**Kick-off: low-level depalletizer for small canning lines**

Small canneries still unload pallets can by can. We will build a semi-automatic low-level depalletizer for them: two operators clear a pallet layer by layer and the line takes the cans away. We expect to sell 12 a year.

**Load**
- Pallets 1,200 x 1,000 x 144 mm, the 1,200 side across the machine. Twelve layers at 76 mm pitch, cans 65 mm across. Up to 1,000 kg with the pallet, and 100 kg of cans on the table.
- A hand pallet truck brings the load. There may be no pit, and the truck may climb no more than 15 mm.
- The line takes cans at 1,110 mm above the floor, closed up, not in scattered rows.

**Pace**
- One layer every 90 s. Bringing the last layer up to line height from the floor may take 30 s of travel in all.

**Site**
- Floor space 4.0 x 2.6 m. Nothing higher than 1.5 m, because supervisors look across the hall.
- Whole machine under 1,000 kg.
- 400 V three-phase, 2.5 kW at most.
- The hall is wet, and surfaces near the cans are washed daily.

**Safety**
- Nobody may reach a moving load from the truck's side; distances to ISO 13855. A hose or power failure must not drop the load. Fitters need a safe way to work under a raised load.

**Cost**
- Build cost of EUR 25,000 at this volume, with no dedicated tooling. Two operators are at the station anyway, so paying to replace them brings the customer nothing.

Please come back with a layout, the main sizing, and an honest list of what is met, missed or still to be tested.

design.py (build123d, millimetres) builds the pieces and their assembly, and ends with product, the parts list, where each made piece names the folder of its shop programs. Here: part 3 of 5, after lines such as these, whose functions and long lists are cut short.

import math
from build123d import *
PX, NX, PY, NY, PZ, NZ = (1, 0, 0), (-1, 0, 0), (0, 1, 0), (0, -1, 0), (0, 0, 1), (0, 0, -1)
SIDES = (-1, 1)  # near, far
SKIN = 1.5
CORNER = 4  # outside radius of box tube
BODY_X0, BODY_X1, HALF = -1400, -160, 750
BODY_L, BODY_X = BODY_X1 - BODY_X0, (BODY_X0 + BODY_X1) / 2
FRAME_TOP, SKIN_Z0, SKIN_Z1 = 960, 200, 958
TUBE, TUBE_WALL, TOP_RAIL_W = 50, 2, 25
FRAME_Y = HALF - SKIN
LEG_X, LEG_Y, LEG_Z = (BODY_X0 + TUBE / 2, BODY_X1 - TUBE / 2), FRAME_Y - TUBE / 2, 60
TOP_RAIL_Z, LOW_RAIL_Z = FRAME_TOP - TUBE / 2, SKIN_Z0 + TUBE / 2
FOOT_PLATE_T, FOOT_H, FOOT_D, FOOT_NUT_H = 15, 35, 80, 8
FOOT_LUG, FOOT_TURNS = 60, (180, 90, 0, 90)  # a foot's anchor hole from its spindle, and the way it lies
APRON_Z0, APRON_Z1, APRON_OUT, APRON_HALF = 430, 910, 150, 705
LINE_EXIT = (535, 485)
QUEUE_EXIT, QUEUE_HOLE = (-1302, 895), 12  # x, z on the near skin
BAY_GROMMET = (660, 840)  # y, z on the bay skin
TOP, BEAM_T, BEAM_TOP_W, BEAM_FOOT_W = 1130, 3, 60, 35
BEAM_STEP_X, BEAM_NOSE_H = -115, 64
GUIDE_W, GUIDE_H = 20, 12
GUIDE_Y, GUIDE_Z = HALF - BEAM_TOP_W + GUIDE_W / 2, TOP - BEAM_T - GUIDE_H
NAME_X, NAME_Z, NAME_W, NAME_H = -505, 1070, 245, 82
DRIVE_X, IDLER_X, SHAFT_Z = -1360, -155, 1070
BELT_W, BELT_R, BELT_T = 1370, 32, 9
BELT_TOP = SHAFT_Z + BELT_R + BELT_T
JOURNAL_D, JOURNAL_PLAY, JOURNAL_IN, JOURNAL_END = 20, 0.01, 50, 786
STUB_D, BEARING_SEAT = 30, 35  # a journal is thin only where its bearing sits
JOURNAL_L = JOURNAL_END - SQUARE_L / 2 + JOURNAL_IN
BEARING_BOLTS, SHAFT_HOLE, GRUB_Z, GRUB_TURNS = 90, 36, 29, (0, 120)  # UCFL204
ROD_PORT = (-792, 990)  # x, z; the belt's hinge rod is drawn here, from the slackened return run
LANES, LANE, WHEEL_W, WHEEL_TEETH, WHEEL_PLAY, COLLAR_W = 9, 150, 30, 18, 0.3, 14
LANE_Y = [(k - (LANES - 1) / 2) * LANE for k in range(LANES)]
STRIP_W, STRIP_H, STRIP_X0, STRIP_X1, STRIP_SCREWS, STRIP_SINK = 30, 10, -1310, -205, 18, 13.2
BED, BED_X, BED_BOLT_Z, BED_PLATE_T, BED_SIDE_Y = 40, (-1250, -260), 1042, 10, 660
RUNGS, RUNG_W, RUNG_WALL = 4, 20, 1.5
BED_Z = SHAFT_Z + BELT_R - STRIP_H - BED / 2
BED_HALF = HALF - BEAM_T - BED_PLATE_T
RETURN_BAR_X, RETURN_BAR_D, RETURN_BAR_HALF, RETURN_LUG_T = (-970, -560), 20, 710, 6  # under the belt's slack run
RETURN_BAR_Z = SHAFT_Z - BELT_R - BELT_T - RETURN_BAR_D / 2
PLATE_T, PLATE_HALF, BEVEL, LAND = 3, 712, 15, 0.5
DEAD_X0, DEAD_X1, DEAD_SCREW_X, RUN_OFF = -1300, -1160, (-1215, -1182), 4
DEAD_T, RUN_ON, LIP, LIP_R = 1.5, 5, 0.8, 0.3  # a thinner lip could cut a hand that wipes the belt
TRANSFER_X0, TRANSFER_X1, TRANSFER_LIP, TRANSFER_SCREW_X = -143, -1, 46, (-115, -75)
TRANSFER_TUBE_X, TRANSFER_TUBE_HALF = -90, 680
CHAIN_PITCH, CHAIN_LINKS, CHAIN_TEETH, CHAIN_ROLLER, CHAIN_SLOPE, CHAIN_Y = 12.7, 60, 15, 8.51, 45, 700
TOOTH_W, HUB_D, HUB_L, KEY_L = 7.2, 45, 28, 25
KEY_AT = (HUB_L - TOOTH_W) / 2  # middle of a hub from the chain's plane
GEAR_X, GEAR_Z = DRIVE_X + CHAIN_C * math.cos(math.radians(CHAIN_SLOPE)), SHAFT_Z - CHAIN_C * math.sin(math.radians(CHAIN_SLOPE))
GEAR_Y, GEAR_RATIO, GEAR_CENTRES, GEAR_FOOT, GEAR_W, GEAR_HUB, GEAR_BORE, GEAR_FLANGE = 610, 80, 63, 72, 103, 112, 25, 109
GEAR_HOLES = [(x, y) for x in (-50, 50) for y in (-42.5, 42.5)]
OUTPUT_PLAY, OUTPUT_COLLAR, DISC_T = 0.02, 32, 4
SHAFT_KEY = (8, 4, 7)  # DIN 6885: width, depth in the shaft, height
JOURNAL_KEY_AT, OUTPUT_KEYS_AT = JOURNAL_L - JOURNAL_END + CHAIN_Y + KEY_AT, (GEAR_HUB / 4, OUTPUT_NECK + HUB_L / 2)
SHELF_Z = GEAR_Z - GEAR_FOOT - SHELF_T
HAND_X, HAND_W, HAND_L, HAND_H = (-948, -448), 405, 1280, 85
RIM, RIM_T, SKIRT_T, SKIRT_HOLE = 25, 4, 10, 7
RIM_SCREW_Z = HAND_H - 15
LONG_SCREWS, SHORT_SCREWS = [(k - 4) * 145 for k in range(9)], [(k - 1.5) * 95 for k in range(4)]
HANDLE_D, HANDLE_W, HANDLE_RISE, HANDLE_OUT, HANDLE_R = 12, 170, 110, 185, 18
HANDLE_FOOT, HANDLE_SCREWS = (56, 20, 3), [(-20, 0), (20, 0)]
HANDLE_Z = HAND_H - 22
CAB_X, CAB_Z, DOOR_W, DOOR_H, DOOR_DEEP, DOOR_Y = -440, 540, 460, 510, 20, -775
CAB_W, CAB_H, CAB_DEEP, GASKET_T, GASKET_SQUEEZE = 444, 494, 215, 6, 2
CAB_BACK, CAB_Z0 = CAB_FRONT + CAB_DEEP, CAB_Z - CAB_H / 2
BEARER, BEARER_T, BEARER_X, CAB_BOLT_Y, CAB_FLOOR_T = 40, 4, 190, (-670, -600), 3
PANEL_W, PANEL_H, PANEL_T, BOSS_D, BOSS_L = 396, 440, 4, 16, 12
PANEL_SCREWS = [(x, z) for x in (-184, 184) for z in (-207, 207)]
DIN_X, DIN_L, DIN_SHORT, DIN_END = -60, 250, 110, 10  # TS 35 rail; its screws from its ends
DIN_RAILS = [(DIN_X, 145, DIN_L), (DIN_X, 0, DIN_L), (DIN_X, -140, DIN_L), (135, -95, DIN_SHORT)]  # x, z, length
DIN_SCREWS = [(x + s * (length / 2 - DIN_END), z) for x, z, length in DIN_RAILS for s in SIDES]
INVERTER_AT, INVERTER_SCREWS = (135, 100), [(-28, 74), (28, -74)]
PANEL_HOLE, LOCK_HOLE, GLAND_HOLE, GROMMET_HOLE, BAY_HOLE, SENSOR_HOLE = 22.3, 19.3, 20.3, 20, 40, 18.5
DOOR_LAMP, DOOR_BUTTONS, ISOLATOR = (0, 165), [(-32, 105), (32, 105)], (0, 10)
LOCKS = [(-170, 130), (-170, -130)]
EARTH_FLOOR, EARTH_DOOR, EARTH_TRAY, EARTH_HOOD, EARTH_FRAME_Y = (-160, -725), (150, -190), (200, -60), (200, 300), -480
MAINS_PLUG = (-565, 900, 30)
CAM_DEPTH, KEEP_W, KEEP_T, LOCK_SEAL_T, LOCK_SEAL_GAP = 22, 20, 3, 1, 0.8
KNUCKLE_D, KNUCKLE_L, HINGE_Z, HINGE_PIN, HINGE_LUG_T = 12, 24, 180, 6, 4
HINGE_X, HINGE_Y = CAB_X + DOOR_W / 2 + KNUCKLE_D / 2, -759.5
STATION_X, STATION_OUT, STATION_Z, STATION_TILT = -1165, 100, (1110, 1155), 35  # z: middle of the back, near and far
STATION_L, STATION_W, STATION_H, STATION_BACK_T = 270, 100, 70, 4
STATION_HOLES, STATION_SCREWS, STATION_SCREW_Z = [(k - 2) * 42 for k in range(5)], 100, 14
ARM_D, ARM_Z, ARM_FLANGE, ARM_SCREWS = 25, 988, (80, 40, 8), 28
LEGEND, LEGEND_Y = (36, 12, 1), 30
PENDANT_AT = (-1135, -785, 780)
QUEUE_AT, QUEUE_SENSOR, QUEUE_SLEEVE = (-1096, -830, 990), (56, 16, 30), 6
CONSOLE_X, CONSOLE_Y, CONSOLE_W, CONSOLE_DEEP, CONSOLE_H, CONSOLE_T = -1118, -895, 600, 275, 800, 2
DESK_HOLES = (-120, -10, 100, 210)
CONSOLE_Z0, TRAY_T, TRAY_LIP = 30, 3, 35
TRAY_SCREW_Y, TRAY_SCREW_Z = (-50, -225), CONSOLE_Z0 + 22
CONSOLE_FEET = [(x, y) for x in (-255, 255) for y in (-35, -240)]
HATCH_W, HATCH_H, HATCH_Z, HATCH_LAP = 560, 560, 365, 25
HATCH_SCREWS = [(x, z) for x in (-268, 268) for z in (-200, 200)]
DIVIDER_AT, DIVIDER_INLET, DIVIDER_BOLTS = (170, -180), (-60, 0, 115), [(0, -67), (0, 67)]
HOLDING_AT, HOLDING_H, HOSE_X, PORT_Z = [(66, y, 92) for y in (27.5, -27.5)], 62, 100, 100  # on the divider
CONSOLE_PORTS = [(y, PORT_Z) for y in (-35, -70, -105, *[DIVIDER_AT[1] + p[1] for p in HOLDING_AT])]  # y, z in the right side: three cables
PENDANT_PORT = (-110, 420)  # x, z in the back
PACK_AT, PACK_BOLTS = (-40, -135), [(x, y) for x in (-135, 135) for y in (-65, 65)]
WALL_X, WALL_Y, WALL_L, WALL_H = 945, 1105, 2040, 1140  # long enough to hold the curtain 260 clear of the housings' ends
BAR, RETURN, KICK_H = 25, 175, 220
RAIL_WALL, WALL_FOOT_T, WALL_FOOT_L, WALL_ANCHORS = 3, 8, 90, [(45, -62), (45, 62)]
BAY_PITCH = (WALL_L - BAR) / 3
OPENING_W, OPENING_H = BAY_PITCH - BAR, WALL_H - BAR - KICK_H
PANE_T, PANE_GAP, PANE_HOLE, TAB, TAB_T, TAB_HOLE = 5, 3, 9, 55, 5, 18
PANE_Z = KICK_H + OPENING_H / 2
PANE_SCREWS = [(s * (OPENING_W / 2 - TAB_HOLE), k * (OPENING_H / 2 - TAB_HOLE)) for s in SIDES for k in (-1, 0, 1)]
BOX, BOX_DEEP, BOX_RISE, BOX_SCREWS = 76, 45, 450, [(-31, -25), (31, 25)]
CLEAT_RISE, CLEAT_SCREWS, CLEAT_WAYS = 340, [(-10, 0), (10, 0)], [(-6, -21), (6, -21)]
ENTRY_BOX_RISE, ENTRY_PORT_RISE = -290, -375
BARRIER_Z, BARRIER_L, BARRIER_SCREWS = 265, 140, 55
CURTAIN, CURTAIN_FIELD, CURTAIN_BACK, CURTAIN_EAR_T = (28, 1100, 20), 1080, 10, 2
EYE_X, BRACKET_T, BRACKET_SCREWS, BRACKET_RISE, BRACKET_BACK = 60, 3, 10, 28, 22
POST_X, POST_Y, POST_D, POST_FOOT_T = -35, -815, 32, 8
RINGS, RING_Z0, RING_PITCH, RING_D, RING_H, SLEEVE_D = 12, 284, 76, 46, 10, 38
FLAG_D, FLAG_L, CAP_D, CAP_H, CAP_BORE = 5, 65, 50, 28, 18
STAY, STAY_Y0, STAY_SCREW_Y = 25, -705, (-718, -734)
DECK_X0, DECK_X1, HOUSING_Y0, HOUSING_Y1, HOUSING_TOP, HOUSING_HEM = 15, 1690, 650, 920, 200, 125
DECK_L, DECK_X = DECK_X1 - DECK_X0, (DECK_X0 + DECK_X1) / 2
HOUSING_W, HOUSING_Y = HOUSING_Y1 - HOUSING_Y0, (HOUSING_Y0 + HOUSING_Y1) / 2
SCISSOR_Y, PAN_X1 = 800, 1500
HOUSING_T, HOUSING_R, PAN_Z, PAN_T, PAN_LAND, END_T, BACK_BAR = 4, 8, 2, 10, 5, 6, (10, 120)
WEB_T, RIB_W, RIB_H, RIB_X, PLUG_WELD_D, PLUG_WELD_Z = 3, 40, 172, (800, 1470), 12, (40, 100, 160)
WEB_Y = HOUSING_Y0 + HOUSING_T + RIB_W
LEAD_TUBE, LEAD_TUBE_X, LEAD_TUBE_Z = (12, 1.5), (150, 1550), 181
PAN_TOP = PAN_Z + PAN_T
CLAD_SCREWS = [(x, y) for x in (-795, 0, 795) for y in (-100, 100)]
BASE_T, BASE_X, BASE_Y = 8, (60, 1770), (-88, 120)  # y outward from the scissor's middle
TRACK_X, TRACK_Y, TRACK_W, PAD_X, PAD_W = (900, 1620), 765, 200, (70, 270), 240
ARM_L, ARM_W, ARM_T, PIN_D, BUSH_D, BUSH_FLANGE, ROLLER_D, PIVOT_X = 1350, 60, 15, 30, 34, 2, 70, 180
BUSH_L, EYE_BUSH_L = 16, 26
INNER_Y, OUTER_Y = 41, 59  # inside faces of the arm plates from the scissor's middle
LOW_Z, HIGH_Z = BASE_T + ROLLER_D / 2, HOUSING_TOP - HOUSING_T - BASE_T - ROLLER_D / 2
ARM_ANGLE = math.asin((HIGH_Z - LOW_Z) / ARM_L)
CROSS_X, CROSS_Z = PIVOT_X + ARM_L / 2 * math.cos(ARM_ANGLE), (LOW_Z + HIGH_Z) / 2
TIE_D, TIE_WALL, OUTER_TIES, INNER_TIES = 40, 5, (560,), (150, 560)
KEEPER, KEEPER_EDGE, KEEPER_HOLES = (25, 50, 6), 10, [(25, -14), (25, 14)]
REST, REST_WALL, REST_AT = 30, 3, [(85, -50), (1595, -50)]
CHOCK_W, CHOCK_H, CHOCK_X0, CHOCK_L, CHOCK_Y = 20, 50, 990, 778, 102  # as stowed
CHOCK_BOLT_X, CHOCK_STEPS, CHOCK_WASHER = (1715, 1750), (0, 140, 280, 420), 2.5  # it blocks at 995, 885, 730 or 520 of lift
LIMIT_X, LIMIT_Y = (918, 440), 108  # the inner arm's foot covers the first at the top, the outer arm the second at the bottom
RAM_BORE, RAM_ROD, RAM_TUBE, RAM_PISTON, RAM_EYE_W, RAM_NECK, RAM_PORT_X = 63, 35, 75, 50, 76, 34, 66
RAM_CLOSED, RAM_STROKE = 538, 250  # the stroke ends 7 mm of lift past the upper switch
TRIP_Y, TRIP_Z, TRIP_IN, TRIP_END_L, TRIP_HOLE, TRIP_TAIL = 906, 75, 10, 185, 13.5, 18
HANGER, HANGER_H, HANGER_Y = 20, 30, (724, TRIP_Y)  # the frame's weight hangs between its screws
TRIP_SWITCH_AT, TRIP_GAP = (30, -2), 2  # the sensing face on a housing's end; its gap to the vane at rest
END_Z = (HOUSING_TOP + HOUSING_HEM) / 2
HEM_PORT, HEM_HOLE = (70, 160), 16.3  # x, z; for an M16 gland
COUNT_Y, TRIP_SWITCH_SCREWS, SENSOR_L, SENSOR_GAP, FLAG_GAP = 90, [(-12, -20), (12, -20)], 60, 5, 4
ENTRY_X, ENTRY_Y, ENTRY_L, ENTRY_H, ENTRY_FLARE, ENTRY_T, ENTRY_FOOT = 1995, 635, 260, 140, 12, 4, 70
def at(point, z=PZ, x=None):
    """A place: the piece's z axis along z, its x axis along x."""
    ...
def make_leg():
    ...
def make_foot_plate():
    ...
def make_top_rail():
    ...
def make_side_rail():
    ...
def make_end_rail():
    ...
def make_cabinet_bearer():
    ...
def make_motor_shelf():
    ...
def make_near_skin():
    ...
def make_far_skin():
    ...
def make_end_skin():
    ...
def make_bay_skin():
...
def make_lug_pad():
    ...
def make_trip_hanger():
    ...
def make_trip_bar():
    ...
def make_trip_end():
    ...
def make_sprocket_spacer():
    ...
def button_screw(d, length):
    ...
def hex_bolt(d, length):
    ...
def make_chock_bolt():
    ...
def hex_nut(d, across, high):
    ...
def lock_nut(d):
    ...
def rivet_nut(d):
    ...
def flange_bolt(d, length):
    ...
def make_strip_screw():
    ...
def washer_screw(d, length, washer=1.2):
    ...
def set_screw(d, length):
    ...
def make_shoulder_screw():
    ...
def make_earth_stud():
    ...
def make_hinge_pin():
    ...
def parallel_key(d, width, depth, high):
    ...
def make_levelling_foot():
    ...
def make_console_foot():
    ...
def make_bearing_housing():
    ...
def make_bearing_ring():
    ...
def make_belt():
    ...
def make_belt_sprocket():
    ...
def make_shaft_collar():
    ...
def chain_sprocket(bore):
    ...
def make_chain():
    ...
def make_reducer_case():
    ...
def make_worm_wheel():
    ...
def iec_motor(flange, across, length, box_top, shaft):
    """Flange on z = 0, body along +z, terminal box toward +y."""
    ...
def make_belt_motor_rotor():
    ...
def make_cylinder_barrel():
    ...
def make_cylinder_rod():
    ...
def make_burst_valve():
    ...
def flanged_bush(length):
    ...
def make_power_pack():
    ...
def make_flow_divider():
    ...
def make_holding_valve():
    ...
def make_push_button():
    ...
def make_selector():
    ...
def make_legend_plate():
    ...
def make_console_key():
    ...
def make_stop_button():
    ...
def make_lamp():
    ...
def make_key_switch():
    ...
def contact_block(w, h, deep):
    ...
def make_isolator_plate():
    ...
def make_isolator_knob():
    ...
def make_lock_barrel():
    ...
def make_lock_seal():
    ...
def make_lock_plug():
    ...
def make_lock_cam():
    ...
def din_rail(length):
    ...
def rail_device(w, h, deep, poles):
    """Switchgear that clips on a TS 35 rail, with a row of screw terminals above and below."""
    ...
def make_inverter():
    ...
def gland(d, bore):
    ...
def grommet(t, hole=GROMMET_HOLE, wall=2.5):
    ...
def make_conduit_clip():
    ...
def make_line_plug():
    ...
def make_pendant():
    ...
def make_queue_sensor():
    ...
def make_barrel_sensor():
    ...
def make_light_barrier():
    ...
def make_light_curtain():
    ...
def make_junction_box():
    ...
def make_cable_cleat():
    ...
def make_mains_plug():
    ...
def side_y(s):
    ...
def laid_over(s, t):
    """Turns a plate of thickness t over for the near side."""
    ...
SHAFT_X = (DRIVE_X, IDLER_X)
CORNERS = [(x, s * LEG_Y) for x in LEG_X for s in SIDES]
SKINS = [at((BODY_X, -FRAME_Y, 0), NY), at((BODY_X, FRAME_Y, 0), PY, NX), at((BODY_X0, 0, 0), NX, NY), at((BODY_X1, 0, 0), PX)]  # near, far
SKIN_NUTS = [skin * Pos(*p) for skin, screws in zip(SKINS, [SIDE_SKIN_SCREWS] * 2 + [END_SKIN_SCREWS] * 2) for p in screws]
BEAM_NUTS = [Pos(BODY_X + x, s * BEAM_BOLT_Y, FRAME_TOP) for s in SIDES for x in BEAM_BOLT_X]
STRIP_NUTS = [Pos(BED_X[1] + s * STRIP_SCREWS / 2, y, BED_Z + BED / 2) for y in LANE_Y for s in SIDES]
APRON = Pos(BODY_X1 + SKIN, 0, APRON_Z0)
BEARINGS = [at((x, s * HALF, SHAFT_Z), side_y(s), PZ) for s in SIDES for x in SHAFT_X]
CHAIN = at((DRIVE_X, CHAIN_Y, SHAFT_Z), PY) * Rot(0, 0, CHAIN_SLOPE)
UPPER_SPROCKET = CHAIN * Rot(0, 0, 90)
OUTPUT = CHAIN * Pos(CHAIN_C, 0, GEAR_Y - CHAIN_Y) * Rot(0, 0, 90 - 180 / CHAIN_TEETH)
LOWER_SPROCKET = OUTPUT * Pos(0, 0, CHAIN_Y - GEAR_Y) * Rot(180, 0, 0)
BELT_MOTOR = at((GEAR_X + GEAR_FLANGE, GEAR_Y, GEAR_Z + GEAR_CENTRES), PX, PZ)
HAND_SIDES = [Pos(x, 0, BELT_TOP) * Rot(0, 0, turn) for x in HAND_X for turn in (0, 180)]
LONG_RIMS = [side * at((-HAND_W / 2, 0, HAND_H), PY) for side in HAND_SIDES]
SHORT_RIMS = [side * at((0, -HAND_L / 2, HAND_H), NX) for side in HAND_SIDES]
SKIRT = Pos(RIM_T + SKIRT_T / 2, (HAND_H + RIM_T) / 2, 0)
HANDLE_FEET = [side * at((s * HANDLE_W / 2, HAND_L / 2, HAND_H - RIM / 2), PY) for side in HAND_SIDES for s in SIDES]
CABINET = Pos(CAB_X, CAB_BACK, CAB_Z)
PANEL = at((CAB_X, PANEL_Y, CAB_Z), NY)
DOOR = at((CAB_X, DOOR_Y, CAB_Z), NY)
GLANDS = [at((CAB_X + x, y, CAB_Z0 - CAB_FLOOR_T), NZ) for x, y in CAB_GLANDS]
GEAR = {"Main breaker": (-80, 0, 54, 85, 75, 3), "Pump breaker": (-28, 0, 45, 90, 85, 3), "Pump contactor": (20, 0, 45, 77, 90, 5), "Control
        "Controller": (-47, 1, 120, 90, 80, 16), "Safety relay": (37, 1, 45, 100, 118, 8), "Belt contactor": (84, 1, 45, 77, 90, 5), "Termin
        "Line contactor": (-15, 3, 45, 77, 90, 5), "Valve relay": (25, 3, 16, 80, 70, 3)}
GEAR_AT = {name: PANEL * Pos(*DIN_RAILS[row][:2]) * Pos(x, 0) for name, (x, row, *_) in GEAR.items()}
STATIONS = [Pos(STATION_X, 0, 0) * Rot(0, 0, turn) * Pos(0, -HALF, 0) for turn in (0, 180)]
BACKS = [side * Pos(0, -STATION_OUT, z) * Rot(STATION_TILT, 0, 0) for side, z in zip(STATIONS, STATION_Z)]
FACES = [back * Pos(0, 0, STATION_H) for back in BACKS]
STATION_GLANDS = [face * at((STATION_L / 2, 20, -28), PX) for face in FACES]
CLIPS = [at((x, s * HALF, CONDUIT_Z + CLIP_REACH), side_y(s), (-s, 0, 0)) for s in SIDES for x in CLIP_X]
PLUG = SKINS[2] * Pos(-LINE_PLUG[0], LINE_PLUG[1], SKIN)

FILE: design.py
LINE_PORT = SKINS[2] * Pos(-LINE_EXIT[0], LINE_EXIT[1], SKIN)
QUEUE_PORT = SKINS[0] * Pos(QUEUE_EXIT[0] - BODY_X, QUEUE_EXIT[1], SKIN)
CONSOLE = Pos(CONSOLE_X, CONSOLE_Y, 0)
HATCH = CONSOLE * at((0, -CONSOLE_DEEP, HATCH_Z), NY)
TRAY_SCREWS = [CONSOLE * at((s * CONSOLE_W / 2, y, TRAY_SCREW_Z), (s, 0, 0)) for s in SIDES for y in TRAY_SCREW_Y]
PACK = CONSOLE * Pos(*PACK_AT, CONSOLE_Z0 + TRAY_T)
DIVIDER = CONSOLE * Pos(*DIVIDER_AT, CONSOLE_Z0 + TRAY_T)
TANK_SCREWS = [PACK * Pos(*p) for p in PACK_BOLTS] + [DIVIDER * Pos(*p) for p in DIVIDER_BOLTS]
SIDE_PORTS = [CONSOLE * at((CONSOLE_W / 2, *p), PX) for p in CONSOLE_PORTS]
CONSOLE_GLANDS = [*SIDE_PORTS[:3], CONSOLE * at((PENDANT_PORT[0], 0, PENDANT_PORT[1]), PY)]
STOP_BUTTON = CONSOLE * DESK * Pos(DESK_HOLES[3], 0)
KEY = STOP_BUTTON * Pos(0, -62, 0) * Rot(0, 0, -62)
EARTHS = [Pos(CAB_X + EARTH_FLOOR[0], EARTH_FLOOR[1], CAB_Z0) * Rot(0, 0, 90), DOOR * at((*EARTH_DOOR, -SKIN), NZ, PY), CONSOLE * Pos(*EARTH_TRAY, CONSOLE_Z0 + TRAY_T),
          CONSOLE * at((EARTH_HOOD[0], -CONSOLE_T, EARTH_HOOD[1]), NY, PZ), at((CAB_X - BEARER_X, EARTH_FRAME_Y, SKIN_Z0 + TUBE + BEARER), PZ, PY)]
WALLS = [Pos(WALL_X, 0, 0) * Rot(0, 0, turn) * Pos(0, -WALL_Y, 0) for turn in (0, 180)]
POST_END = (WALL_L - BAR) / 2
PANES = [wall * at((k * BAY_PITCH, CORNER + TAB_T, PANE_Z), PY) for wall in WALLS for k in (-1, 0, 1)]
BOX_COVERS = [at((WALL_X - WALL_L / 2, s * (WALL_Y - RETURN / 2), WALL_H / 2), NX, NY) for s in SIDES]
COVERS = [at((WALL_X + WALL_L / 2, s * (WALL_Y - RETURN / 2), WALL_H / 2), PX) for s in SIDES]
COVER_NUTS = [cover * Pos(*p) for cover in BOX_COVERS + COVERS for p in COVER_SCREWS]
CURTAIN_NUTS = range(15, 21)  # those in the entry posts
CURTAINS = [cover * Rot(0, 0, 90 - 90 * s) * Pos((BAR - RETURN) / 2, 0, SKIN) for cover, s in zip(COVERS, SIDES)]
BOXES = [cover * Pos(0, rise) for covers, rise in ((BOX_COVERS, BOX_RISE), (COVERS, ENTRY_BOX_RISE)) for cover in covers]
BARRIERS = [wall * at((-s * POST_END, RETURN, BARRIER_Z), PY) for wall, s in zip(WALLS, SIDES)]
WALL_FEET = [wall * at((e * WALL_L / 2, RETURN / 2, 0), PZ, (-e, 0, 0)) for wall in WALLS for e in SIDES]
BRACKETS = [Pos(x, SCISSOR_Y + LIMIT_Y, BASE_T) for x in LIMIT_X] + [Pos(EYE_X, WALL_Y - BAR / 2, WALL_H)]
POST = Pos(POST_X, POST_Y, 0)
RING_AT = [POST * Pos(0, 0, RING_Z0 + k * RING_PITCH) for k in range(RINGS)]
SCISSORS = [Pos(0, s * SCISSOR_Y, 0) for s in SIDES]
OUTER_ARMS = [side * at((CROSS_X, 0, CROSS_Z), NY) * Rot(0, 0, math.degrees(ARM_ANGLE)) for side in SCISSORS]
INNER_ARMS = [side * at((CROSS_X, 0, CROSS_Z), NY) * Rot(0, 0, -math.degrees(ARM_ANGLE)) for side in SCISSORS]
BASE_PIVOTS = [side * at((PIVOT_X, 0, LOW_Z), NY) for side in SCISSORS]
DECK_PIVOTS = [side * at((PIVOT_X, 0, HIGH_Z), side_y(s), (s, 0, 0)) for side, s in zip(SCISSORS, SIDES)]
LONG_PINS = [place for arm, deck in zip(OUTER_ARMS, DECK_PIVOTS) for place in [*[arm * Pos(*pin) * Rot(0, 0, 90 - 90 * way) for pin, way in OUTER_PINS], deck]]  # base, cross, roller, deck
SHORT_PINS = [arm * Pos(*pin) * Rot(0, 0, 90 - 90 * way) for arm in INNER_ARMS for pin, way in INNER_PINS]  # horn, roller
TWICE_KEPT = (1, 2, 5, 6)  # a keeper at each end of these long pins ties the outer arm's two plates together
KEEPERS = [pin * Pos(0, 0, OUTER_Y + ARM_T) for pin in LONG_PINS] + [pin * Pos(0, 0, INNER_Y + ARM_T) for pin in SHORT_PINS]
KEEPERS += [LONG_PINS[n - 1] * Rot(180, 0, 0) * Pos(0, 0, OUTER_Y + ARM_T) for n in TWICE_KEPT]
BUSHED = [pair for k in (0, 1) for pair in ((BASE_PIVOTS[k], INNER_Y + ARM_T), *[(INNER_ARMS[k] * Pos(*p), INNER_Y + ARM_T) for p in INNER_BUSHES], (SHORT_PINS[2 * k + 1], INNER_Y - BUSH_FLANGE - 1), (LONG_PINS[4 * k + 2], OUTER_Y - BUSH_FLANGE - 1))]
RAM = SHORT_PINS[0].position - BASE_PIVOTS[0].position
RAMS = [side * Pos(PIVOT_X, 0, LOW_Z) * Rot(0, -math.degrees(math.atan2(RAM.Z, RAM.X)), 0) for side in SCISSORS]
ELBOWS = [ram * Pos(RAM_PORT_X, 0, RAM_TUBE / 2 + 10) for ram in RAMS]
HOUSINGS = [Pos(DECK_X, s * HOUSING_Y, HOUSING_TOP) * Rot(0, 0, 90 - 90 * s) for s in SIDES]
DECK_GLANDS = [at((HEM_PORT[0], s * HOUSING_Y1, HEM_PORT[1]), side_y(s)) for s in SIDES]
OUTWARD = (1, -1, -1, 1)  # along the x of each of the ends
ENDS = [at((x, s * HOUSING_Y, END_Z), (e, 0, 0), side_y(e)) for x, e in ((DECK_X0, -1), (DECK_X1, 1)) for s in SIDES]  # at the table, then at the entry
END_PLATES = [end if out > 0 else end * Pos(0, 0, END_T) * Rot(0, 180, 0) for end, out in zip(ENDS, OUTWARD)]
TRIP_SWITCHES = [end * Pos(out * TRIP_SWITCH_AT[0], TRIP_SWITCH_AT[1]) for end, out in zip(ENDS, OUTWARD)]
LEAD_TUBE_Y = HOUSING_Y1 - HOUSING_T - LEAD_TUBE[0] / 2
TRIP_X = (DECK_X0 + TRIP_IN, DECK_X1 - TRIP_IN)
HANGERS = [Pos(x, s * y, HOUSING_HEM) for s in SIDES for x in TRIP_X for y in HANGER_Y]
VANE_Y = HOUSING_Y + TRIP_SWITCH_AT[0]
# Barrel sensors: the face of the wall that holds each, that wall's thickness, and how far the sensor stands out
SENSOR_SEATS = [(bracket * at((0, -BRACKET_BACK, BRACKET_RISE), NY), BRACKET_T, LIMIT_Y - BRACKET_BACK - arm - ARM_T - SENSOR_GAP) for bracket, arm in zip(BRACKETS, (INNER_Y, OUTER_Y, INNER_Y))]
SENSOR_SEATS.append((ENDS[0] * Pos(COUNT_Y, 0, END_T), END_T, DECK_X0 - END_T - POST_X - FLAG_D / 2 - FLAG_GAP))
SENSORS = [seat * Pos(0, 0, out) for seat, _, out in SENSOR_SEATS]  # upper limit, lower limit, layer eye, flag counter
ENTRIES = [Pos(ENTRY_X, s * ENTRY_Y, 0) * Rot(0, 0, s * ENTRY_FLARE) * Pos(ENTRY_L / 2, 0, 0) * Rot(0, 0, 90 - 90 * s) for s in SIDES]

if __name__ == "__main__":

    def copies(piece, places):
        return [place * piece for place in places]

    m3x6, m4x6, m5x10, m5x12, m6x12 = [button_screw(*size) for size in ((3, 6), (4, 6), (5, 10), (5, 12), (6, 12))]
    m5_rivet_nut, m6_lock_nut, push_button, barrel_sensor = rivet_nut(5), lock_nut(6), make_push_button(), make_barrel_sensor()
    assembly = Compound(children=[
        *copies(make_leg(), [Pos(*corner, LEG_Z) * Rot(0, 0, turn) for corner, turn in zip(CORNERS, (180, 90, 270, 0))]),  # Leg
        *copies(make_foot_plate(), [Pos(*corner, LEG_Z - FOOT_PLATE_T) for corner in CORNERS]),  # Foot plate
        *copies(make_top_rail(), [at((BODY_X, s * (FRAME_Y - TOP_RAIL_W / 2), TOP_RAIL_Z), (s, 0, 0), side_y(s)) for s in SIDES]),  # Top rail
        *copies(make_side_rail(), [at((BODY_X, s * LEG_Y, z), PX, side_y(s)) for s, z in ((-1, LOW_RAIL_Z), (1, LOW_RAIL_Z), (1, SHELF_Z - TUBE / 2))]),  # Side rail
        *copies(make_end_rail(), [at((x, 0, z), PY, (s, 0, 0)) for x, s in zip(LEG_X, SIDES) for z in (LOW_RAIL_Z, TOP_RAIL_Z)]),  # End rail
        *copies(make_cabinet_bearer(), [at((CAB_X + s * BEARER_X - BEARER / 2, 0, SKIN_Z0 + TUBE + BEARER), PY) for s in SIDES]),  # Cabinet bearer
        Pos(GEAR_X, GEAR_Y, SHELF_Z) * make_motor_shelf(),  # Motor shelf-1
        *copies(make_return_lug(), [at((x + s * RETURN_LUG_T / 2, s * (FRAME_Y - TOP_RAIL_W), TOP_RAIL_Z), (-s, 0, 0), side_y(-s)) for x in RETURN_BAR_X for s in SIDES]),  # Return lug
        *copies(make_return_bar(), [at((x, 0, RETURN_BAR_Z), PY) for x in RETURN_BAR_X]),  # Return bar
        *copies(m5_rivet_nut, SKIN_NUTS),  # Skin nut
        *copies(rivet_nut(6), BEAM_NUTS),  # Beam nut
        *copies(make_levelling_foot(), [Pos(*corner) * Rot(0, 0, turn) for corner, turn in zip(CORNERS, FOOT_TURNS)]),  # Levelling foot
        *copies(hex_nut(16, 24, FOOT_NUT_H), [Pos(*corner, LEG_Z - FOOT_PLATE_T - FOOT_NUT_H) for corner in CORNERS]),  # Foot nut
        SKINS[0] * make_near_skin(),  # Near skin-1
        SKINS[1] * make_far_skin(),  # Far skin-1
        SKINS[2] * make_end_skin(),  # End skin-1
        SKINS[3] * make_bay_skin(),  # Bay skin-1
        *copies(m5x12, [nut * Pos(0, 0, SKIN) for nut in SKIN_NUTS]),  # Skin screw
        APRON * make_apron(),  # Apron-1
        *copies(make_apron_cheek(), [APRON * at((APRON_OUT / 2, s * APRON_HALF, (APRON_Z1 - APRON_Z0) / 2), side_y(s)) for s in SIDES]),  # Apron cheek
        Pos(0, 0, 0) * make_shear_guard(),  # Shear guard-1
        *copies(grommet(SKIN), [APRON * Pos(APRON_OUT / 2, s * BAY_GROMMET[0], APRON_Z1 - APRON_Z0) for s in SIDES] + [LINE_PORT] + [cover * Pos(0, ENTRY_PORT_RISE, SKIN) for cover in COVERS]),  # Skin grommet
        QUEUE_PORT * grommet(SKIN, QUEUE_HOLE),  # Lead grommet-1
        *copies(grommet(SKIN, BAY_HOLE, 4), [at((BODY_X1, s * BAY_GROMMET[0], BAY_GROMMET[1]), NX) for s in SIDES]),  # Bay grommet
        Pos(0, -HALF, FRAME_TOP) * make_near_beam(),  # Near beam-1
        Pos(0, HALF, FRAME_TOP) * make_far_beam(),  # Far beam-1
        *copies(make_side_guide(), [at((0, s * GUIDE_Y, GUIDE_Z + GUIDE_H / 2), PX, PZ) for s in SIDES]),  # Side guide
        *copies(make_beam_cap(), [at((0, s * (HALF - BEAM_TOP_W / 2), TOP - BEAM_NOSE_H / 2), PX) for s in SIDES]),  # Beam cap
        *copies(make_nose_guard(), [at((DRIVE_X, s * (GUIDE_Y - (GUIDE_W - BEAM_T) / 2), SHAFT_Z), NY) for s in SIDES]),  # Nose guard
        *copies(hex_bolt(6, 16), [nut * Pos(0, 0, BEAM_T) for nut in BEAM_NUTS]),  # Beam bolt
        *copies(button_screw(6, 8), [at((ROD_PORT[0], s * HALF, ROD_PORT[1]), side_y(s)) for s in SIDES]),  # Port screw
        at((NAME_X, -HALF, NAME_Z), NY) * make_name_plate(),  # Name plate-1
        at((BED_X[0], 0, BED_Z), PY) * make_bed_end(),  # Bed end-1
        at((BED_X[1], 0, BED_Z), PY, PZ) * make_bed_head(),  # Bed head-1
        *copies(make_bed_side(), [at((sum(BED_X) / 2, s * BED_SIDE_Y, BED_Z), PX) for s in SIDES]),  # Bed side
        *copies(make_bed_rung(), [at((BED_X[0] + k * (BED_X[1] - BED_X[0]) / (RUNGS + 1), 0, BED_Z), PY) for k in range(1, RUNGS + 1)]),  # Bed rung
        *copies(make_bed_plate(), [at((x, s * BED_HALF, BED_BOLT_Z), side_y(s), (-s, 0, 0)) for s in SIDES for x in BED_X]),  # Bed plate
        *copies(hex_bolt(10, 16), [at((x, s * HALF, BED_BOLT_Z), side_y(s)) for s in SIDES for x in BED_X]),  # Bed bolt
        *copies(make_wear_strip(), [at((STRIP_X0, y, SHAFT_Z + BELT_R - STRIP_H / 2), PX, PZ) for y in LANE_Y]),  # Wear strip
        *copies(m5_rivet_nut, STRIP_NUTS),  # Strip nut
        *copies(make_strip_screw(), [nut * Pos(0, 0, STRIP_H - 1) for nut in STRIP_NUTS]),  # Strip screw
        *copies(make_bearing_housing(), BEARINGS),  # Bearing housing
        *copies(make_bearing_ring(), BEARINGS),  # Bearing inner ring
        *copies(set_screw(6, 5), [place * Rot(0, 0, turn) * at((JOURNAL_D / 2 + 5, 0, GRUB_Z), PX) for place in BEARINGS for turn in GRUB_TURNS]),  # Grub screw
        *copies(hex_bolt(10, 30), [place * Pos(s * BEARING_BOLTS / 2, 0, 12) * Rot(0, 0, 90) for place in BEARINGS for s in SIDES]),  # Bearing bolt
        *copies(lock_nut(10), [place * at((s * BEARING_BOLTS / 2, 0, -BEAM_T), NZ, PY) for place in BEARINGS for s in SIDES]),  # Bearing nut
        *copies(make_square_shaft(), [at((x, 0, SHAFT_Z), PY) for x in SHAFT_X]),  # Square shaft
        *copies(make_journal(), [at((x, s * (JOURNAL_END - JOURNAL_L), SHAFT_Z), side_y(s)) for x, s in ((DRIVE_X, -1), (IDLER_X, -1), (IDLER_X, 1))]),  # Journal
        UPPER_SPROCKET * Pos(0, 0, JOURNAL_END - JOURNAL_L - CHAIN_Y) * make_drive_journal(),  # Drive journal-1
        *copies(make_belt_sprocket(), [at((x, y, SHAFT_Z), PY) for x in SHAFT_X for y in LANE_Y]),  # Belt sprocket
        *copies(make_sprocket_spacer(), [at((x, y + LANE / 2, SHAFT_Z), PY) for x in SHAFT_X for y in LANE_Y[:-1]]),  # Sprocket spacer
        *copies(make_shaft_collar(), [at((x, s * (LANE_Y[-1] + (WHEEL_W + COLLAR_W) / 2 + WHEEL_PLAY), SHAFT_Z), PY) for x in SHAFT_X for s in SIDES]),  # Shaft collar
        at((sum(SHAFT_X) / 2, 0, SHAFT_Z), PY) * make_belt(),  # Belt-1
        Pos(DEAD_X0, 0, BELT_TOP) * make_dead_plate(),  # Dead plate-1
        *copies(make_dead_plate_shim(), [Pos(sum(DEAD_SCREW_X) / 2, s * GUIDE_Y, BELT_TOP + DEAD_T) for s in SIDES]),  # Dead plate shim
        *copies(m6x12, [at((x, s * GUIDE_Y, BELT_TOP), NZ) for s in SIDES for x in DEAD_SCREW_X]),  # Dead plate screw
        Pos(0, 0, BELT_TOP - PLATE_T) * make_transfer_plate(),  # Transfer plate-1
        at((TRANSFER_TUBE_X, 0, BELT_TOP - PLATE_T - BAR / 2), PY) * make_transfer_tube(),  # Transfer tube-1
        *copies(make_plate_shim(), [Pos(sum(TRANSFER_SCREW_X) / 2, s * GUIDE_Y, BELT_TOP) for s in SIDES]),  # Plate shim
        *copies(button_screw(6, 30), [Pos(x, s * GUIDE_Y, TOP) for s in SIDES for x in TRANSFER_SCREW_X]),  # Transfer screw
        *copies(m6_lock_nut, [at((x, s * GUIDE_Y, BELT_TOP - PLATE_T), NZ) for s in SIDES for x in TRANSFER_SCREW_X]),  # Transfer nut
        Pos(GEAR_X, GEAR_Y, GEAR_Z) * make_reducer_case(),  # Reducer case-1
        OUTPUT * make_worm_wheel(),  # Worm wheel-1
        BELT_MOTOR * iec_motor(105, 138, 213, 112, 14),  # Belt motor-1
        BELT_MOTOR * make_belt_motor_rotor(),  # Belt motor rotor-1
        *copies(flange_bolt(8, 25), [at((GEAR_X + x, GEAR_Y + y, SHELF_Z), NZ) for x, y in GEAR_HOLES]),  # Reducer bolt
        OUTPUT * at((0, 0, -GEAR_HUB / 2 - DISC_T), NZ) * flange_bolt(8, 16),  # Disc bolt-1
        OUTPUT * make_output_shaft(),  # Output shaft-1
        OUTPUT * Pos(0, 0, -GEAR_HUB / 2 - DISC_T) * make_end_disc(),  # End disc-1
        *copies(parallel_key(GEAR_BORE, *SHAFT_KEY), [OUTPUT * Pos(0, 0, z) for z in OUTPUT_KEYS_AT]),  # Output key
        UPPER_SPROCKET * Pos(0, 0, KEY_AT) * parallel_key(STUB_D, *SHAFT_KEY),  # Journal key-1
        LOWER_SPROCKET * chain_sprocket(GEAR_BORE),  # Motor sprocket-1
        UPPER_SPROCKET * chain_sprocket(STUB_D),  # Shaft sprocket-1
        *copies(set_screw(6, 8), [place * at((0, bore / 2 + 8, HUB_L / 2 + 2), PY) for place, bore in ((LOWER_SPROCKET, GEAR_BORE), (UPPER_SPROCKET, STUB_D))]),  # Sprocket screw

        CHAIN * make_chain(),  # Chain-1
        *copies(make_long_rim(), LONG_RIMS),  # Long rim
        *copies(make_short_rim(), SHORT_RIMS),  # Short rim
        *copies(make_long_skirt(), [place * SKIRT for place in LONG_RIMS]),  # Long skirt
        *copies(make_short_skirt(), [place * SKIRT for place in SHORT_RIMS]),  # Short skirt
        *copies(washer_screw(4, 14), [place * at((RIM_T + SKIRT_T, HAND_H - RIM_SCREW_Z, z), PX) for pair in zip(LONG_RIMS, SHORT_RIMS) for place, screws in zip(pair, (LONG_SCREWS, SHORT_SCREWS)) for z in screws]),  # Skirt screw
        *copies(make_handle_foot(), HANDLE_FEET),  # Handle foot
        *copies(m4x6, [foot * Pos(*p, HANDLE_FOOT[2]) for foot in HANDLE_FEET for p in HANDLE_SCREWS]),  # Handle screw
        *copies(make_handle(), [side * Pos(0, (HAND_L + HANDLE_D) / 2 + HANDLE_FOOT[2], HANDLE_Z) for side in HAND_SIDES]),  # Handle
        CABINET * make_cabinet_shell(),  # Cabinet shell-1
        CABINET * Pos(0, 0, CAB_H / 2) * make_cabinet_roof(),  # Cabinet roof-1
        CABINET * Pos(0, 0, -CAB_H / 2 - CAB_FLOOR_T) * make_gland_plate(),  # Gland plate-1
        *copies(make_panel_boss(), [PANEL * Pos(*p, -PANEL_T - BOSS_L) for p in PANEL_SCREWS]),  # Panel boss
        *copies(make_lock_keep(), [DOOR * Pos(SKIN + (KEEP_W - CAB_W) / 2, z, -CAM_DEPTH) for _, z in LOCKS]),  # Lock keep
        *copies(make_hinge_lug(), [at(((HINGE_X + 4 + CAB_X + CAB_W / 2) / 2, HINGE_Y + (KNUCKLE_D - 1) / 2, CAB_Z + s * (HINGE_Z + KNUCKLE_L / 2)), PY) for s in SIDES]),  # Hinge lug
        *copies(make_fixed_knuckle(), [at((HINGE_X, HINGE_Y, CAB_Z + s * HINGE_Z + max(s, 0)), (0, 0, s)) for s in SIDES]),  # Fixed knuckle
        *copies(make_door_knuckle(), [at((HINGE_X, HINGE_Y, CAB_Z + s * HINGE_Z), (0, 0, -s)) for s in SIDES]),  # Door knuckle
        *copies(make_hinge_pin(), [at((HINGE_X, HINGE_Y, CAB_Z + s * (HINGE_Z + KNUCKLE_L)), (0, 0, -s)) for s in SIDES]),  # Hinge pin
        *copies(hex_bolt(8, 20), [Pos(CAB_X + s * BEARER_X, y, CAB_Z0) for s in SIDES for y in CAB_BOLT_Y]),  # Cabinet bolt
        *copies(lock_nut(8), [at((CAB_X + s * BEARER_X, y, SKIN_Z0 + TUBE + BEARER - BEARER_T), NZ) for s in SIDES for y in CAB_BOLT_Y]),  # Cabinet nut
        PANEL * Pos(0, 0, -PANEL_T) * make_mounting_plate(),  # Mounting plate-1
        *copies(m6x12, [PANEL * Pos(*p) for p in PANEL_SCREWS]),  # Mounting screw
        *copies(din_rail(DIN_L), [PANEL * Pos(x, z) for x, z, _ in DIN_RAILS[:3]]),  # DIN rail
        PANEL * Pos(*DIN_RAILS[3][:2]) * din_rail(DIN_SHORT),  # Short DIN rail-1
        *copies(button_screw(4, 8), [PANEL * Pos(*p, 1) for p in DIN_SCREWS] + [PANEL * Pos(*INVERTER_AT) * Pos(*p, 3) for p in INVERTER_SCREWS]),  # Panel screw
        GEAR_AT["Main breaker"] * rail_device(*GEAR["Main breaker"][2:]),  # Main breaker-1
        GEAR_AT["Pump breaker"] * rail_device(*GEAR["Pump breaker"][2:]),  # Pump breaker-1
        GEAR_AT["Pump contactor"] * rail_device(*GEAR["Pump contactor"][2:]),  # Pump contactor-1
        GEAR_AT["Control supply"] * rail_device(*GEAR["Control supply"][2:]),  # Control supply-1
        GEAR_AT["Controller"] * rail_device(*GEAR["Controller"][2:]),  # Controller-1
        GEAR_AT["Safety relay"] * rail_device(*GEAR["Safety relay"][2:]),  # Safety relay-1
        GEAR_AT["Belt contactor"] * rail_device(*GEAR["Belt contactor"][2:]),  # Belt contactor-1
        GEAR_AT["Terminal row"] * rail_device(*GEAR["Terminal row"][2:]),  # Terminal row-1
        GEAR_AT["Line contactor"] * rail_device(*GEAR["Line contactor"][2:]),  # Line contactor-1
        GEAR_AT["Valve relay"] * rail_device(*GEAR["Valve relay"][2:]),  # Valve relay-1
        PANEL * Pos(*INVERTER_AT) * make_inverter(),  # Inverter-1
        *copies(gland(20, 13), GLANDS + STATION_GLANDS + CONSOLE_GLANDS),  # Cable gland
        *copies(hex_nut(20, 26, 6), [place * Pos(0, 0, -t - 6) for places, t in ((GLANDS, CAB_FLOOR_T), ((*STATION_GLANDS, PLUG), SKIN), (CONSOLE_GLANDS, CONSOLE_T)) for place in places]),  # Gland nut
        PLUG * make_line_plug(),  # Line plug-1
        at(MAINS_PLUG, PY) * make_mains_plug(),  # Mains plug-1
        *copies(make_earth_stud(), EARTHS),  # Earth stud
        DOOR * make_door(),  # Door-1
        DOOR * Pos(0, 0, -SKIN - GASKET_T) * make_door_gasket(),  # Door gasket-1
        *copies(make_lock_barrel(), [DOOR * Pos(*p) for p in LOCKS]),  # Lock barrel
        *copies(make_lock_seal(), [DOOR * Pos(*p) for p in LOCKS]),  # Lock seal
        *copies(make_lock_plug(), [DOOR * Pos(*p) for p in LOCKS]),  # Lock plug
        *copies(hex_nut(19, 22, 4), [DOOR * Pos(*p, -SKIN - 4) for p in LOCKS]),  # Lock nut
        *copies(make_lock_cam(), [DOOR * Pos(*p, -CAM_DEPTH) for p in LOCKS]),  # Lock cam
        DOOR * Pos(*ISOLATOR) * make_isolator_plate(),  # Isolator plate-1
        DOOR * Pos(*ISOLATOR, 12) * make_isolator_knob(),  # Isolator knob-1
        DOOR * Pos(*ISOLATOR, -SKIN) * contact_block(56, 56, 62),  # Isolator switch-1
        DOOR * Pos(*DOOR_LAMP) * make_lamp(),  # Power lamp-1
        *copies(push_button, [face * Pos(STATION_HOLES[3], 0) for face in FACES] + [DOOR * Pos(*p) for p in DOOR_BUTTONS]),  # Black button
        *copies(push_button, [face * Pos(STATION_HOLES[1], 0) for face in FACES]),  # Green button
        *copies(make_selector(), [face * Pos(x, 0) for face in FACES for x in STATION_HOLES[:3:2]]),  # Selector
        *copies(make_legend_plate(), [face * Pos(x, LEGEND_Y) for face in FACES for x in STATION_HOLES] + [DOOR * Pos(x, z + LEGEND_Y) for x, z in DOOR_BUTTONS]),  # Legend plate
        *copies(make_stop_button(), [face * Pos(STATION_HOLES[4], 0) for face in FACES] + [STOP_BUTTON]),  # Emergency stop
        *copies(make_key_switch(), [CONSOLE * DESK * Pos(x, 0) for x in DESK_HOLES[:3]]),  # Key switch
        *copies(contact_block(30, 38, 45), [face * Pos(x, 0, -SKIN) for face in FACES for x in STATION_HOLES] + [DOOR * Pos(*p, -SKIN) for p in (DOOR_LAMP, *DOOR_BUTTONS)] + [CONSOLE * DESK * Pos(x, 0, -CONSOLE_T) for x in DESK_HOLES]),  # Contact block
        *copies(make_station_box(), FACES),  # Station box
        *copies(make_station_back(), BACKS),  # Station back
        *copies(m4x6, [back * at((k * STATION_SCREWS, s * STATION_W / 2, STATION_SCREW_Z), side_y(s)) for back in BACKS for s in SIDES for k in SIDES]),  # Station screw
        STATIONS[0] * at((0, -STATION_OUT, ARM_Z), PZ, NY) * make_near_station_post(),  # Near station post-1
        STATIONS[1] * at((0, -STATION_OUT, ARM_Z), PZ, NY) * make_far_station_post(),  # Far station post-1
        *copies(make_station_arm(), [side * at((0, -ARM_FLANGE[2], ARM_Z), NY, PZ) for side in STATIONS]),  # Station arm
        *copies(make_station_flange(), [side * at((0, 0, ARM_Z), NY) for side in STATIONS]),  # Station flange
        *copies(button_screw(6, 20), [side * at((s * ARM_SCREWS, -ARM_FLANGE[2], ARM_Z), NY) for side in STATIONS for s in SIDES]),  # Flange screw
        *copies(m6_lock_nut, [side * at((s * ARM_SCREWS, BEAM_T, ARM_Z), PY) for side in STATIONS for s in SIDES]),  # Flange nut
        *copies(make_conduit_clip(), CLIPS),  # Conduit clip
        *copies(m3x6, [clip * Pos(0, 0, 3) for clip in CLIPS]),  # Clip screw
        Pos(*PENDANT_AT) * make_pendant(),  # Pendant switch-1
        at(QUEUE_AT, PX, NZ) * Pos(QUEUE_SLEEVE, 0, 0) * make_queue_sensor(),  # Queue sensor-1
        CONSOLE * make_console_shell(),  # Console shell-1
        CONSOLE * make_console_desk(),  # Console desk-1
        HATCH * make_console_hatch(),  # Console hatch-1
        CONSOLE * Pos(0, 0, CONSOLE_Z0) * make_console_tray(),  # Console tray-1
        *copies(m5x10, TRAY_SCREWS + [HATCH * Pos(*p, CONSOLE_T) for p in HATCH_SCREWS]),  # Console screw
        *copies(hex_nut(5, 10, 4), [place * at((0, 0, -CONSOLE_T - TRAY_T), NZ) for place in TRAY_SCREWS] + [HATCH * at((*p, -CONSOLE_T), NZ) for p in HATCH_SCREWS]),  # Welded nut
        *copies(make_console_foot(), [CONSOLE * Pos(x, y) * Rot(0, 0, 0 if x > 0 else 180) for x, y in CONSOLE_FEET]),  # Console foot
        *copies(grommet(CONSOLE_T, BAY_HOLE, 4), SIDE_PORTS[3:]),  # Console grommet
        PACK * make_power_pack(),  # Power pack-1
        DIVIDER * make_flow_divider(),  # Flow divider-1
        *copies(make_holding_valve(), [DIVIDER * Pos(*p) for p in HOLDING_AT]),  # Holding valve
        KEY * make_console_key(),  # Console key-1
        *copies(button_screw(6, 16), [place * Pos(0, 0, 4) for place in TANK_SCREWS]),  # Tank screw
        *copies(m6_lock_nut, [CONSOLE * Pos(*p, CONSOLE_Z0 + TRAY_T) for p in CONSOLE_FEET] + [place * at((0, 0, -TRAY_T), NZ) for place in TANK_SCREWS]),  # Tray nut
        *copies(make_wall_post(), [wall * at((e * POST_END, y, WALL_FOOT_T), PZ, (e, 0, 0)) for wall, s in zip(WALLS, SIDES) for e, y in ((-1, BAR / 2), (1, BAR / 2), (s, RETURN - BAR / 2))]),  # Wall post
        *copies(make_entry_post(), [wall * at((-s * POST_END, RETURN - BAR / 2, WALL_FOOT_T), PZ, (-s, 0, 0)) for wall, s in zip(WALLS, SIDES)]),  # Entry post
        WALLS[0] * at((0, BAR / 2, WALL_H - BAR / 2), PX, PZ) * make_near_wall_rail(),  # Near wall rail-1
        WALLS[1] * at((0, BAR / 2, WALL_H - BAR / 2), PX, PZ) * make_far_wall_rail(),  # Far wall rail-1
        *copies(make_wall_sill(), [wall * at((0, BAR / 2, KICK_H - BAR / 2), PX) for wall in WALLS]),  # Wall sill
        *copies(make_mullion(), [wall * Pos(e * BAY_PITCH / 2, BAR / 2, KICK_H) for wall in WALLS for e in SIDES]),  # Mullion
        *copies(make_return_rail(), [wall * at((e * POST_END, BAR, WALL_H - BAR / 2), PY) for wall in WALLS for e in SIDES]),  # Return rail
        *copies(make_wall_foot(), WALL_FEET),  # Wall foot
        *copies(make_kick_panel(), [wall * at((0, 0, KICK_H / 2), NY) for wall in WALLS]),  # Kick panel
        *copies(make_box_cover(), BOX_COVERS),  # Box cover
        *copies(make_return_cover(), COVERS),  # Return cover
        *copies(m5_rivet_nut, COVER_NUTS),  # Cover nut
        *copies(m5x12, [nut * Pos(0, 0, SKIN) for k, nut in enumerate(COVER_NUTS) if k not in CURTAIN_NUTS] + [cover * Pos(*p, SKIN) for covers, screws in ((BOX_COVERS, FITTING_SCREWS), (COVERS, ENTRY_BOX_SCREWS)) for cover in covers for p in screws]),  # Cover screw
        *copies(make_light_curtain(), CURTAINS),  # Light curtain
        *copies(button_screw(5, 16), [COVER_NUTS[k] * Pos(0, 0, SKIN + CURTAIN_EAR_T) for k in CURTAIN_NUTS]),  # Curtain screw
        *copies(make_junction_box(), BOXES),  # Junction box
        *copies(make_cable_cleat(), [cover * Pos(0, CLEAT_RISE) for cover in BOX_COVERS]),  # Cable cleat
        *copies(make_corner_tab(), [pane * Pos(x * OPENING_W / 2, y * OPENING_H / 2, -TAB_T) * Rot(0, 0, 90 * k) for pane in PANES for k, (x, y) in enumerate(((-1, -1), (1, -1), (1, 1), (-1, 1)))]),  # Corner tab
        *copies(make_side_tab(), [pane * Rot(0, 0, turn) * Pos(-OPENING_W / 2, 0, -TAB_T) for pane in PANES for turn in (0, 180)]),  # Side tab
        *copies(make_pane(), PANES),  # Pane
        *copies(washer_screw(5, 10), [pane * Pos(*p, PANE_T) for pane in PANES for p in PANE_SCREWS]),  # Pane screw
        *copies(make_light_barrier(), BARRIERS),  # Light barrier
        *copies(rivet_nut(4), [place * Pos(0, s * BARRIER_SCREWS) for place in BARRIERS for s in SIDES]),  # Barrier nut
        *copies(button_screw(4, 30), [place * Pos(0, s * BARRIER_SCREWS, 20) for place in BARRIERS for s in SIDES]),  # Barrier screw
        *copies(make_sensor_bracket(), BRACKETS),  # Sensor bracket
        *copies(m5x10, [place * Pos(s * BRACKET_SCREWS, 0, BRACKET_T) for place in BRACKETS[:2] for s in SIDES]),  # Bracket screw
        *copies(m5_rivet_nut, [BRACKETS[2] * Pos(s * BRACKET_SCREWS, 0) for s in SIDES]),  # Rail nut
        *copies(m5x12, [BRACKETS[2] * Pos(s * BRACKET_SCREWS, 0, BRACKET_T) for s in SIDES]),  # Rail screw
        *copies(barrel_sensor, [*SENSORS[:2], SENSORS[3]]),  # Proximity switch
        SENSORS[2] * barrel_sensor,  # Layer eye-1
        *copies(hex_nut(18, 24, 4), [seat * Pos(0, 0, z) for seat, t, _ in SENSOR_SEATS for z in (0, -t - 4)]),  # Sensor nut
        POST * Pos(0, 0, POST_FOOT_T) * make_flag_post(),  # Flag post-1
        POST * make_post_foot(),  # Post foot-1
        *copies(make_flag_ring(), RING_AT),  # Flag ring
        *copies(make_flag_pin(), [ring * at((0, -POST_D / 2, 0), NY) for ring in RING_AT]),  # Flag pin
        *copies(set_screw(5, 12), [ring * at((0, POST_D / 2 + 12, 0), PY) for ring in RING_AT]),  # Ring screw
        *copies(make_ring_sleeve(), [ring * Pos(0, 0, RING_H / 2) for ring in RING_AT[:-1]]),  # Ring sleeve
        POST * Pos(0, 0, TOP) * make_post_cap(),  # Post cap-1
        at((POST_X, STAY_Y0, TOP + STAY / 2), NY, PZ) * make_post_stay(),  # Post stay-1
        *copies(button_screw(6, 35), [Pos(POST_X, y, TOP + STAY) for y in STAY_SCREW_Y]),  # Stay screw
        *copies(m6_lock_nut, [at((POST_X, y, TOP - BEAM_T), NZ) for y in STAY_SCREW_Y]),  # Stay nut
        *copies(make_lift_base(), [side * laid_over(s, BASE_T) for side, s in zip(SCISSORS, SIDES)]),  # Lift base
        *copies(make_base_lug(), [pivot * Pos(0, 0, z) for pivot in BASE_PIVOTS for z in (INNER_Y, -INNER_Y - ARM_T)]),  # Base lug
        *copies(make_rest_post(), [Pos(x, s * (SCISSOR_Y + y), BASE_T) for s in SIDES for x, y in REST_AT]),  # Rest post
        *copies(make_service_chock(), [at((CHOCK_X0, s * (SCISSOR_Y + CHOCK_Y), BASE_T + CHOCK_H / 2), PX, PZ) for s in SIDES]),  # Service chock
        *copies(make_chock_bolt(), [Pos(x, s * (SCISSOR_Y + CHOCK_Y), BASE_T + CHOCK_H) for s in SIDES for x in CHOCK_BOLT_X]),  # Chock bolt
        *copies(make_outer_arm_plate(), [arm * Pos(0, 0, z) for arm in OUTER_ARMS for z in (OUTER_Y, -OUTER_Y - ARM_T)]),  # Outer arm plate
        *copies(make_inner_arm_plate(), [arm * Pos(0, 0, z) for arm in INNER_ARMS for z in (INNER_Y, -INNER_Y - ARM_T)]),  # Inner arm plate
        *copies(make_outer_tie(), [arm * Pos(x, 0) for arm in OUTER_ARMS for x in OUTER_TIES]),  # Outer tie
        *copies(make_inner_tie(), [arm * Pos(x, 0) for arm in INNER_ARMS for x in INNER_TIES]),  # Inner tie
        *copies(make_long_pin(), LONG_PINS),  # Long pin
        *copies(make_short_pin(), SHORT_PINS),  # Short pin
        *copies(make_keeper(), KEEPERS),  # Keeper
        *copies(hex_bolt(6, 16), [keeper * Pos(*p, KEEPER[2]) for keeper in KEEPERS for p in KEEPER_HOLES]),  # Keeper bolt
        *copies(flanged_bush(BUSH_L), [place * Rot(turn, 0, 0) * Pos(0, 0, out) for place, out in BUSHED for turn in (0, 180)]),  # Bush
        *copies(make_base_roller(), SHORT_PINS[1::2]),  # Base roller
        *copies(make_deck_roller(), LONG_PINS[2::4]),  # Deck roller
        *copies(make_cylinder_barrel(), RAMS),  # Cylinder barrel
        *copies(make_cylinder_rod(), [ram * Pos(RAM.length - RAM_CLOSED, 0, 0) for ram in RAMS]),  # Cylinder rod
        *copies(make_burst_valve(), ELBOWS),  # Burst valve
        *copies(flanged_bush(EYE_BUSH_L), [pin * Rot(turn, 0, 0) * Pos(0, 0, RAM_EYE_W / 2) for pair in zip(BASE_PIVOTS, SHORT_PINS[::2]) for pin in pair for turn in (0, 180)]),  # Eye bush
        Pos((DECK_X0 + PAN_X1) / 2, 0, PAN_Z) * make_pan(),  # Pan-1
        at((DECK_X0 - BACK_BAR[0] / 2, 0, HOUSING_HEM - BACK_BAR[1] / 2), PY) * make_pallet_stop(),  # Pallet stop-1
        *copies(make_scissor_housing(), HOUSINGS),  # Scissor housing
        *copies(make_torsion_web(), [at((0, s * (WEB_Y + WEB_T / 2), 0), NY) for s in SIDES]),  # Torsion web
        *copies(make_torsion_rib(), [at((x, s * (WEB_Y - RIB_W / 2), PAN_TOP + RIB_H / 2), PX) for s in SIDES for x in RIB_X]),  # Torsion rib
        *copies(make_lead_tube(), [at((LEAD_TUBE_X[0], s * LEAD_TUBE_Y, LEAD_TUBE_Z), PX) for s in SIDES]),  # Lead tube
        *copies(make_housing_cladding(), HOUSINGS),  # Housing cladding
        *copies(gland(16, 10), DECK_GLANDS),  # Deck gland
        *copies(hex_nut(16, 22, 5), [place * Pos(0, 0, -HOUSING_T - 5) for place in DECK_GLANDS]),  # Deck gland nut
        *copies(m4x6, [place * Pos(*p, SKIN) for place in HOUSINGS for p in CLAD_SCREWS]),  # Cladding screw
        END_PLATES[0] * make_near_sensor_end(),  # Near sensor end-1
        *copies(make_housing_end(), [*END_PLATES[2:], END_PLATES[1]]),  # Housing end
        *copies(make_roller_track(), [Pos(sum(TRACK_X) / 2, s * TRACK_Y, HIGH_Z + ROLLER_D / 2) * laid_over(s, BASE_T) for s in SIDES]),  # Roller track
        *copies(make_lug_pad(), [Pos(sum(PAD_X) / 2, s * HOUSING_Y, HIGH_Z + ROLLER_D / 2) for s in SIDES]),  # Lug pad
        *copies(make_deck_lug(), [pivot * Pos(0, 0, z) for pivot in DECK_PIVOTS for z in (OUTER_Y, -OUTER_Y - ARM_T)]),  # Deck lug
        *copies(make_trip_hanger(), HANGERS),  # Trip hanger
        *copies(make_shoulder_screw(), [place * at((0, 0, TRIP_Z - HOUSING_HEM), NZ) for place in HANGERS]),  # Shoulder screw
        *copies(make_trip_bar(), [at((DECK_X, s * TRIP_Y, TRIP_Z + BAR / 2), PX, PZ) for s in SIDES]),  # Trip bar
        *copies(make_trip_end(), [at((x, s * (TRIP_Y - BAR / 2), TRIP_Z + BAR / 2), side_y(-s), PZ) for s in SIDES for x in TRIP_X]),  # Trip end
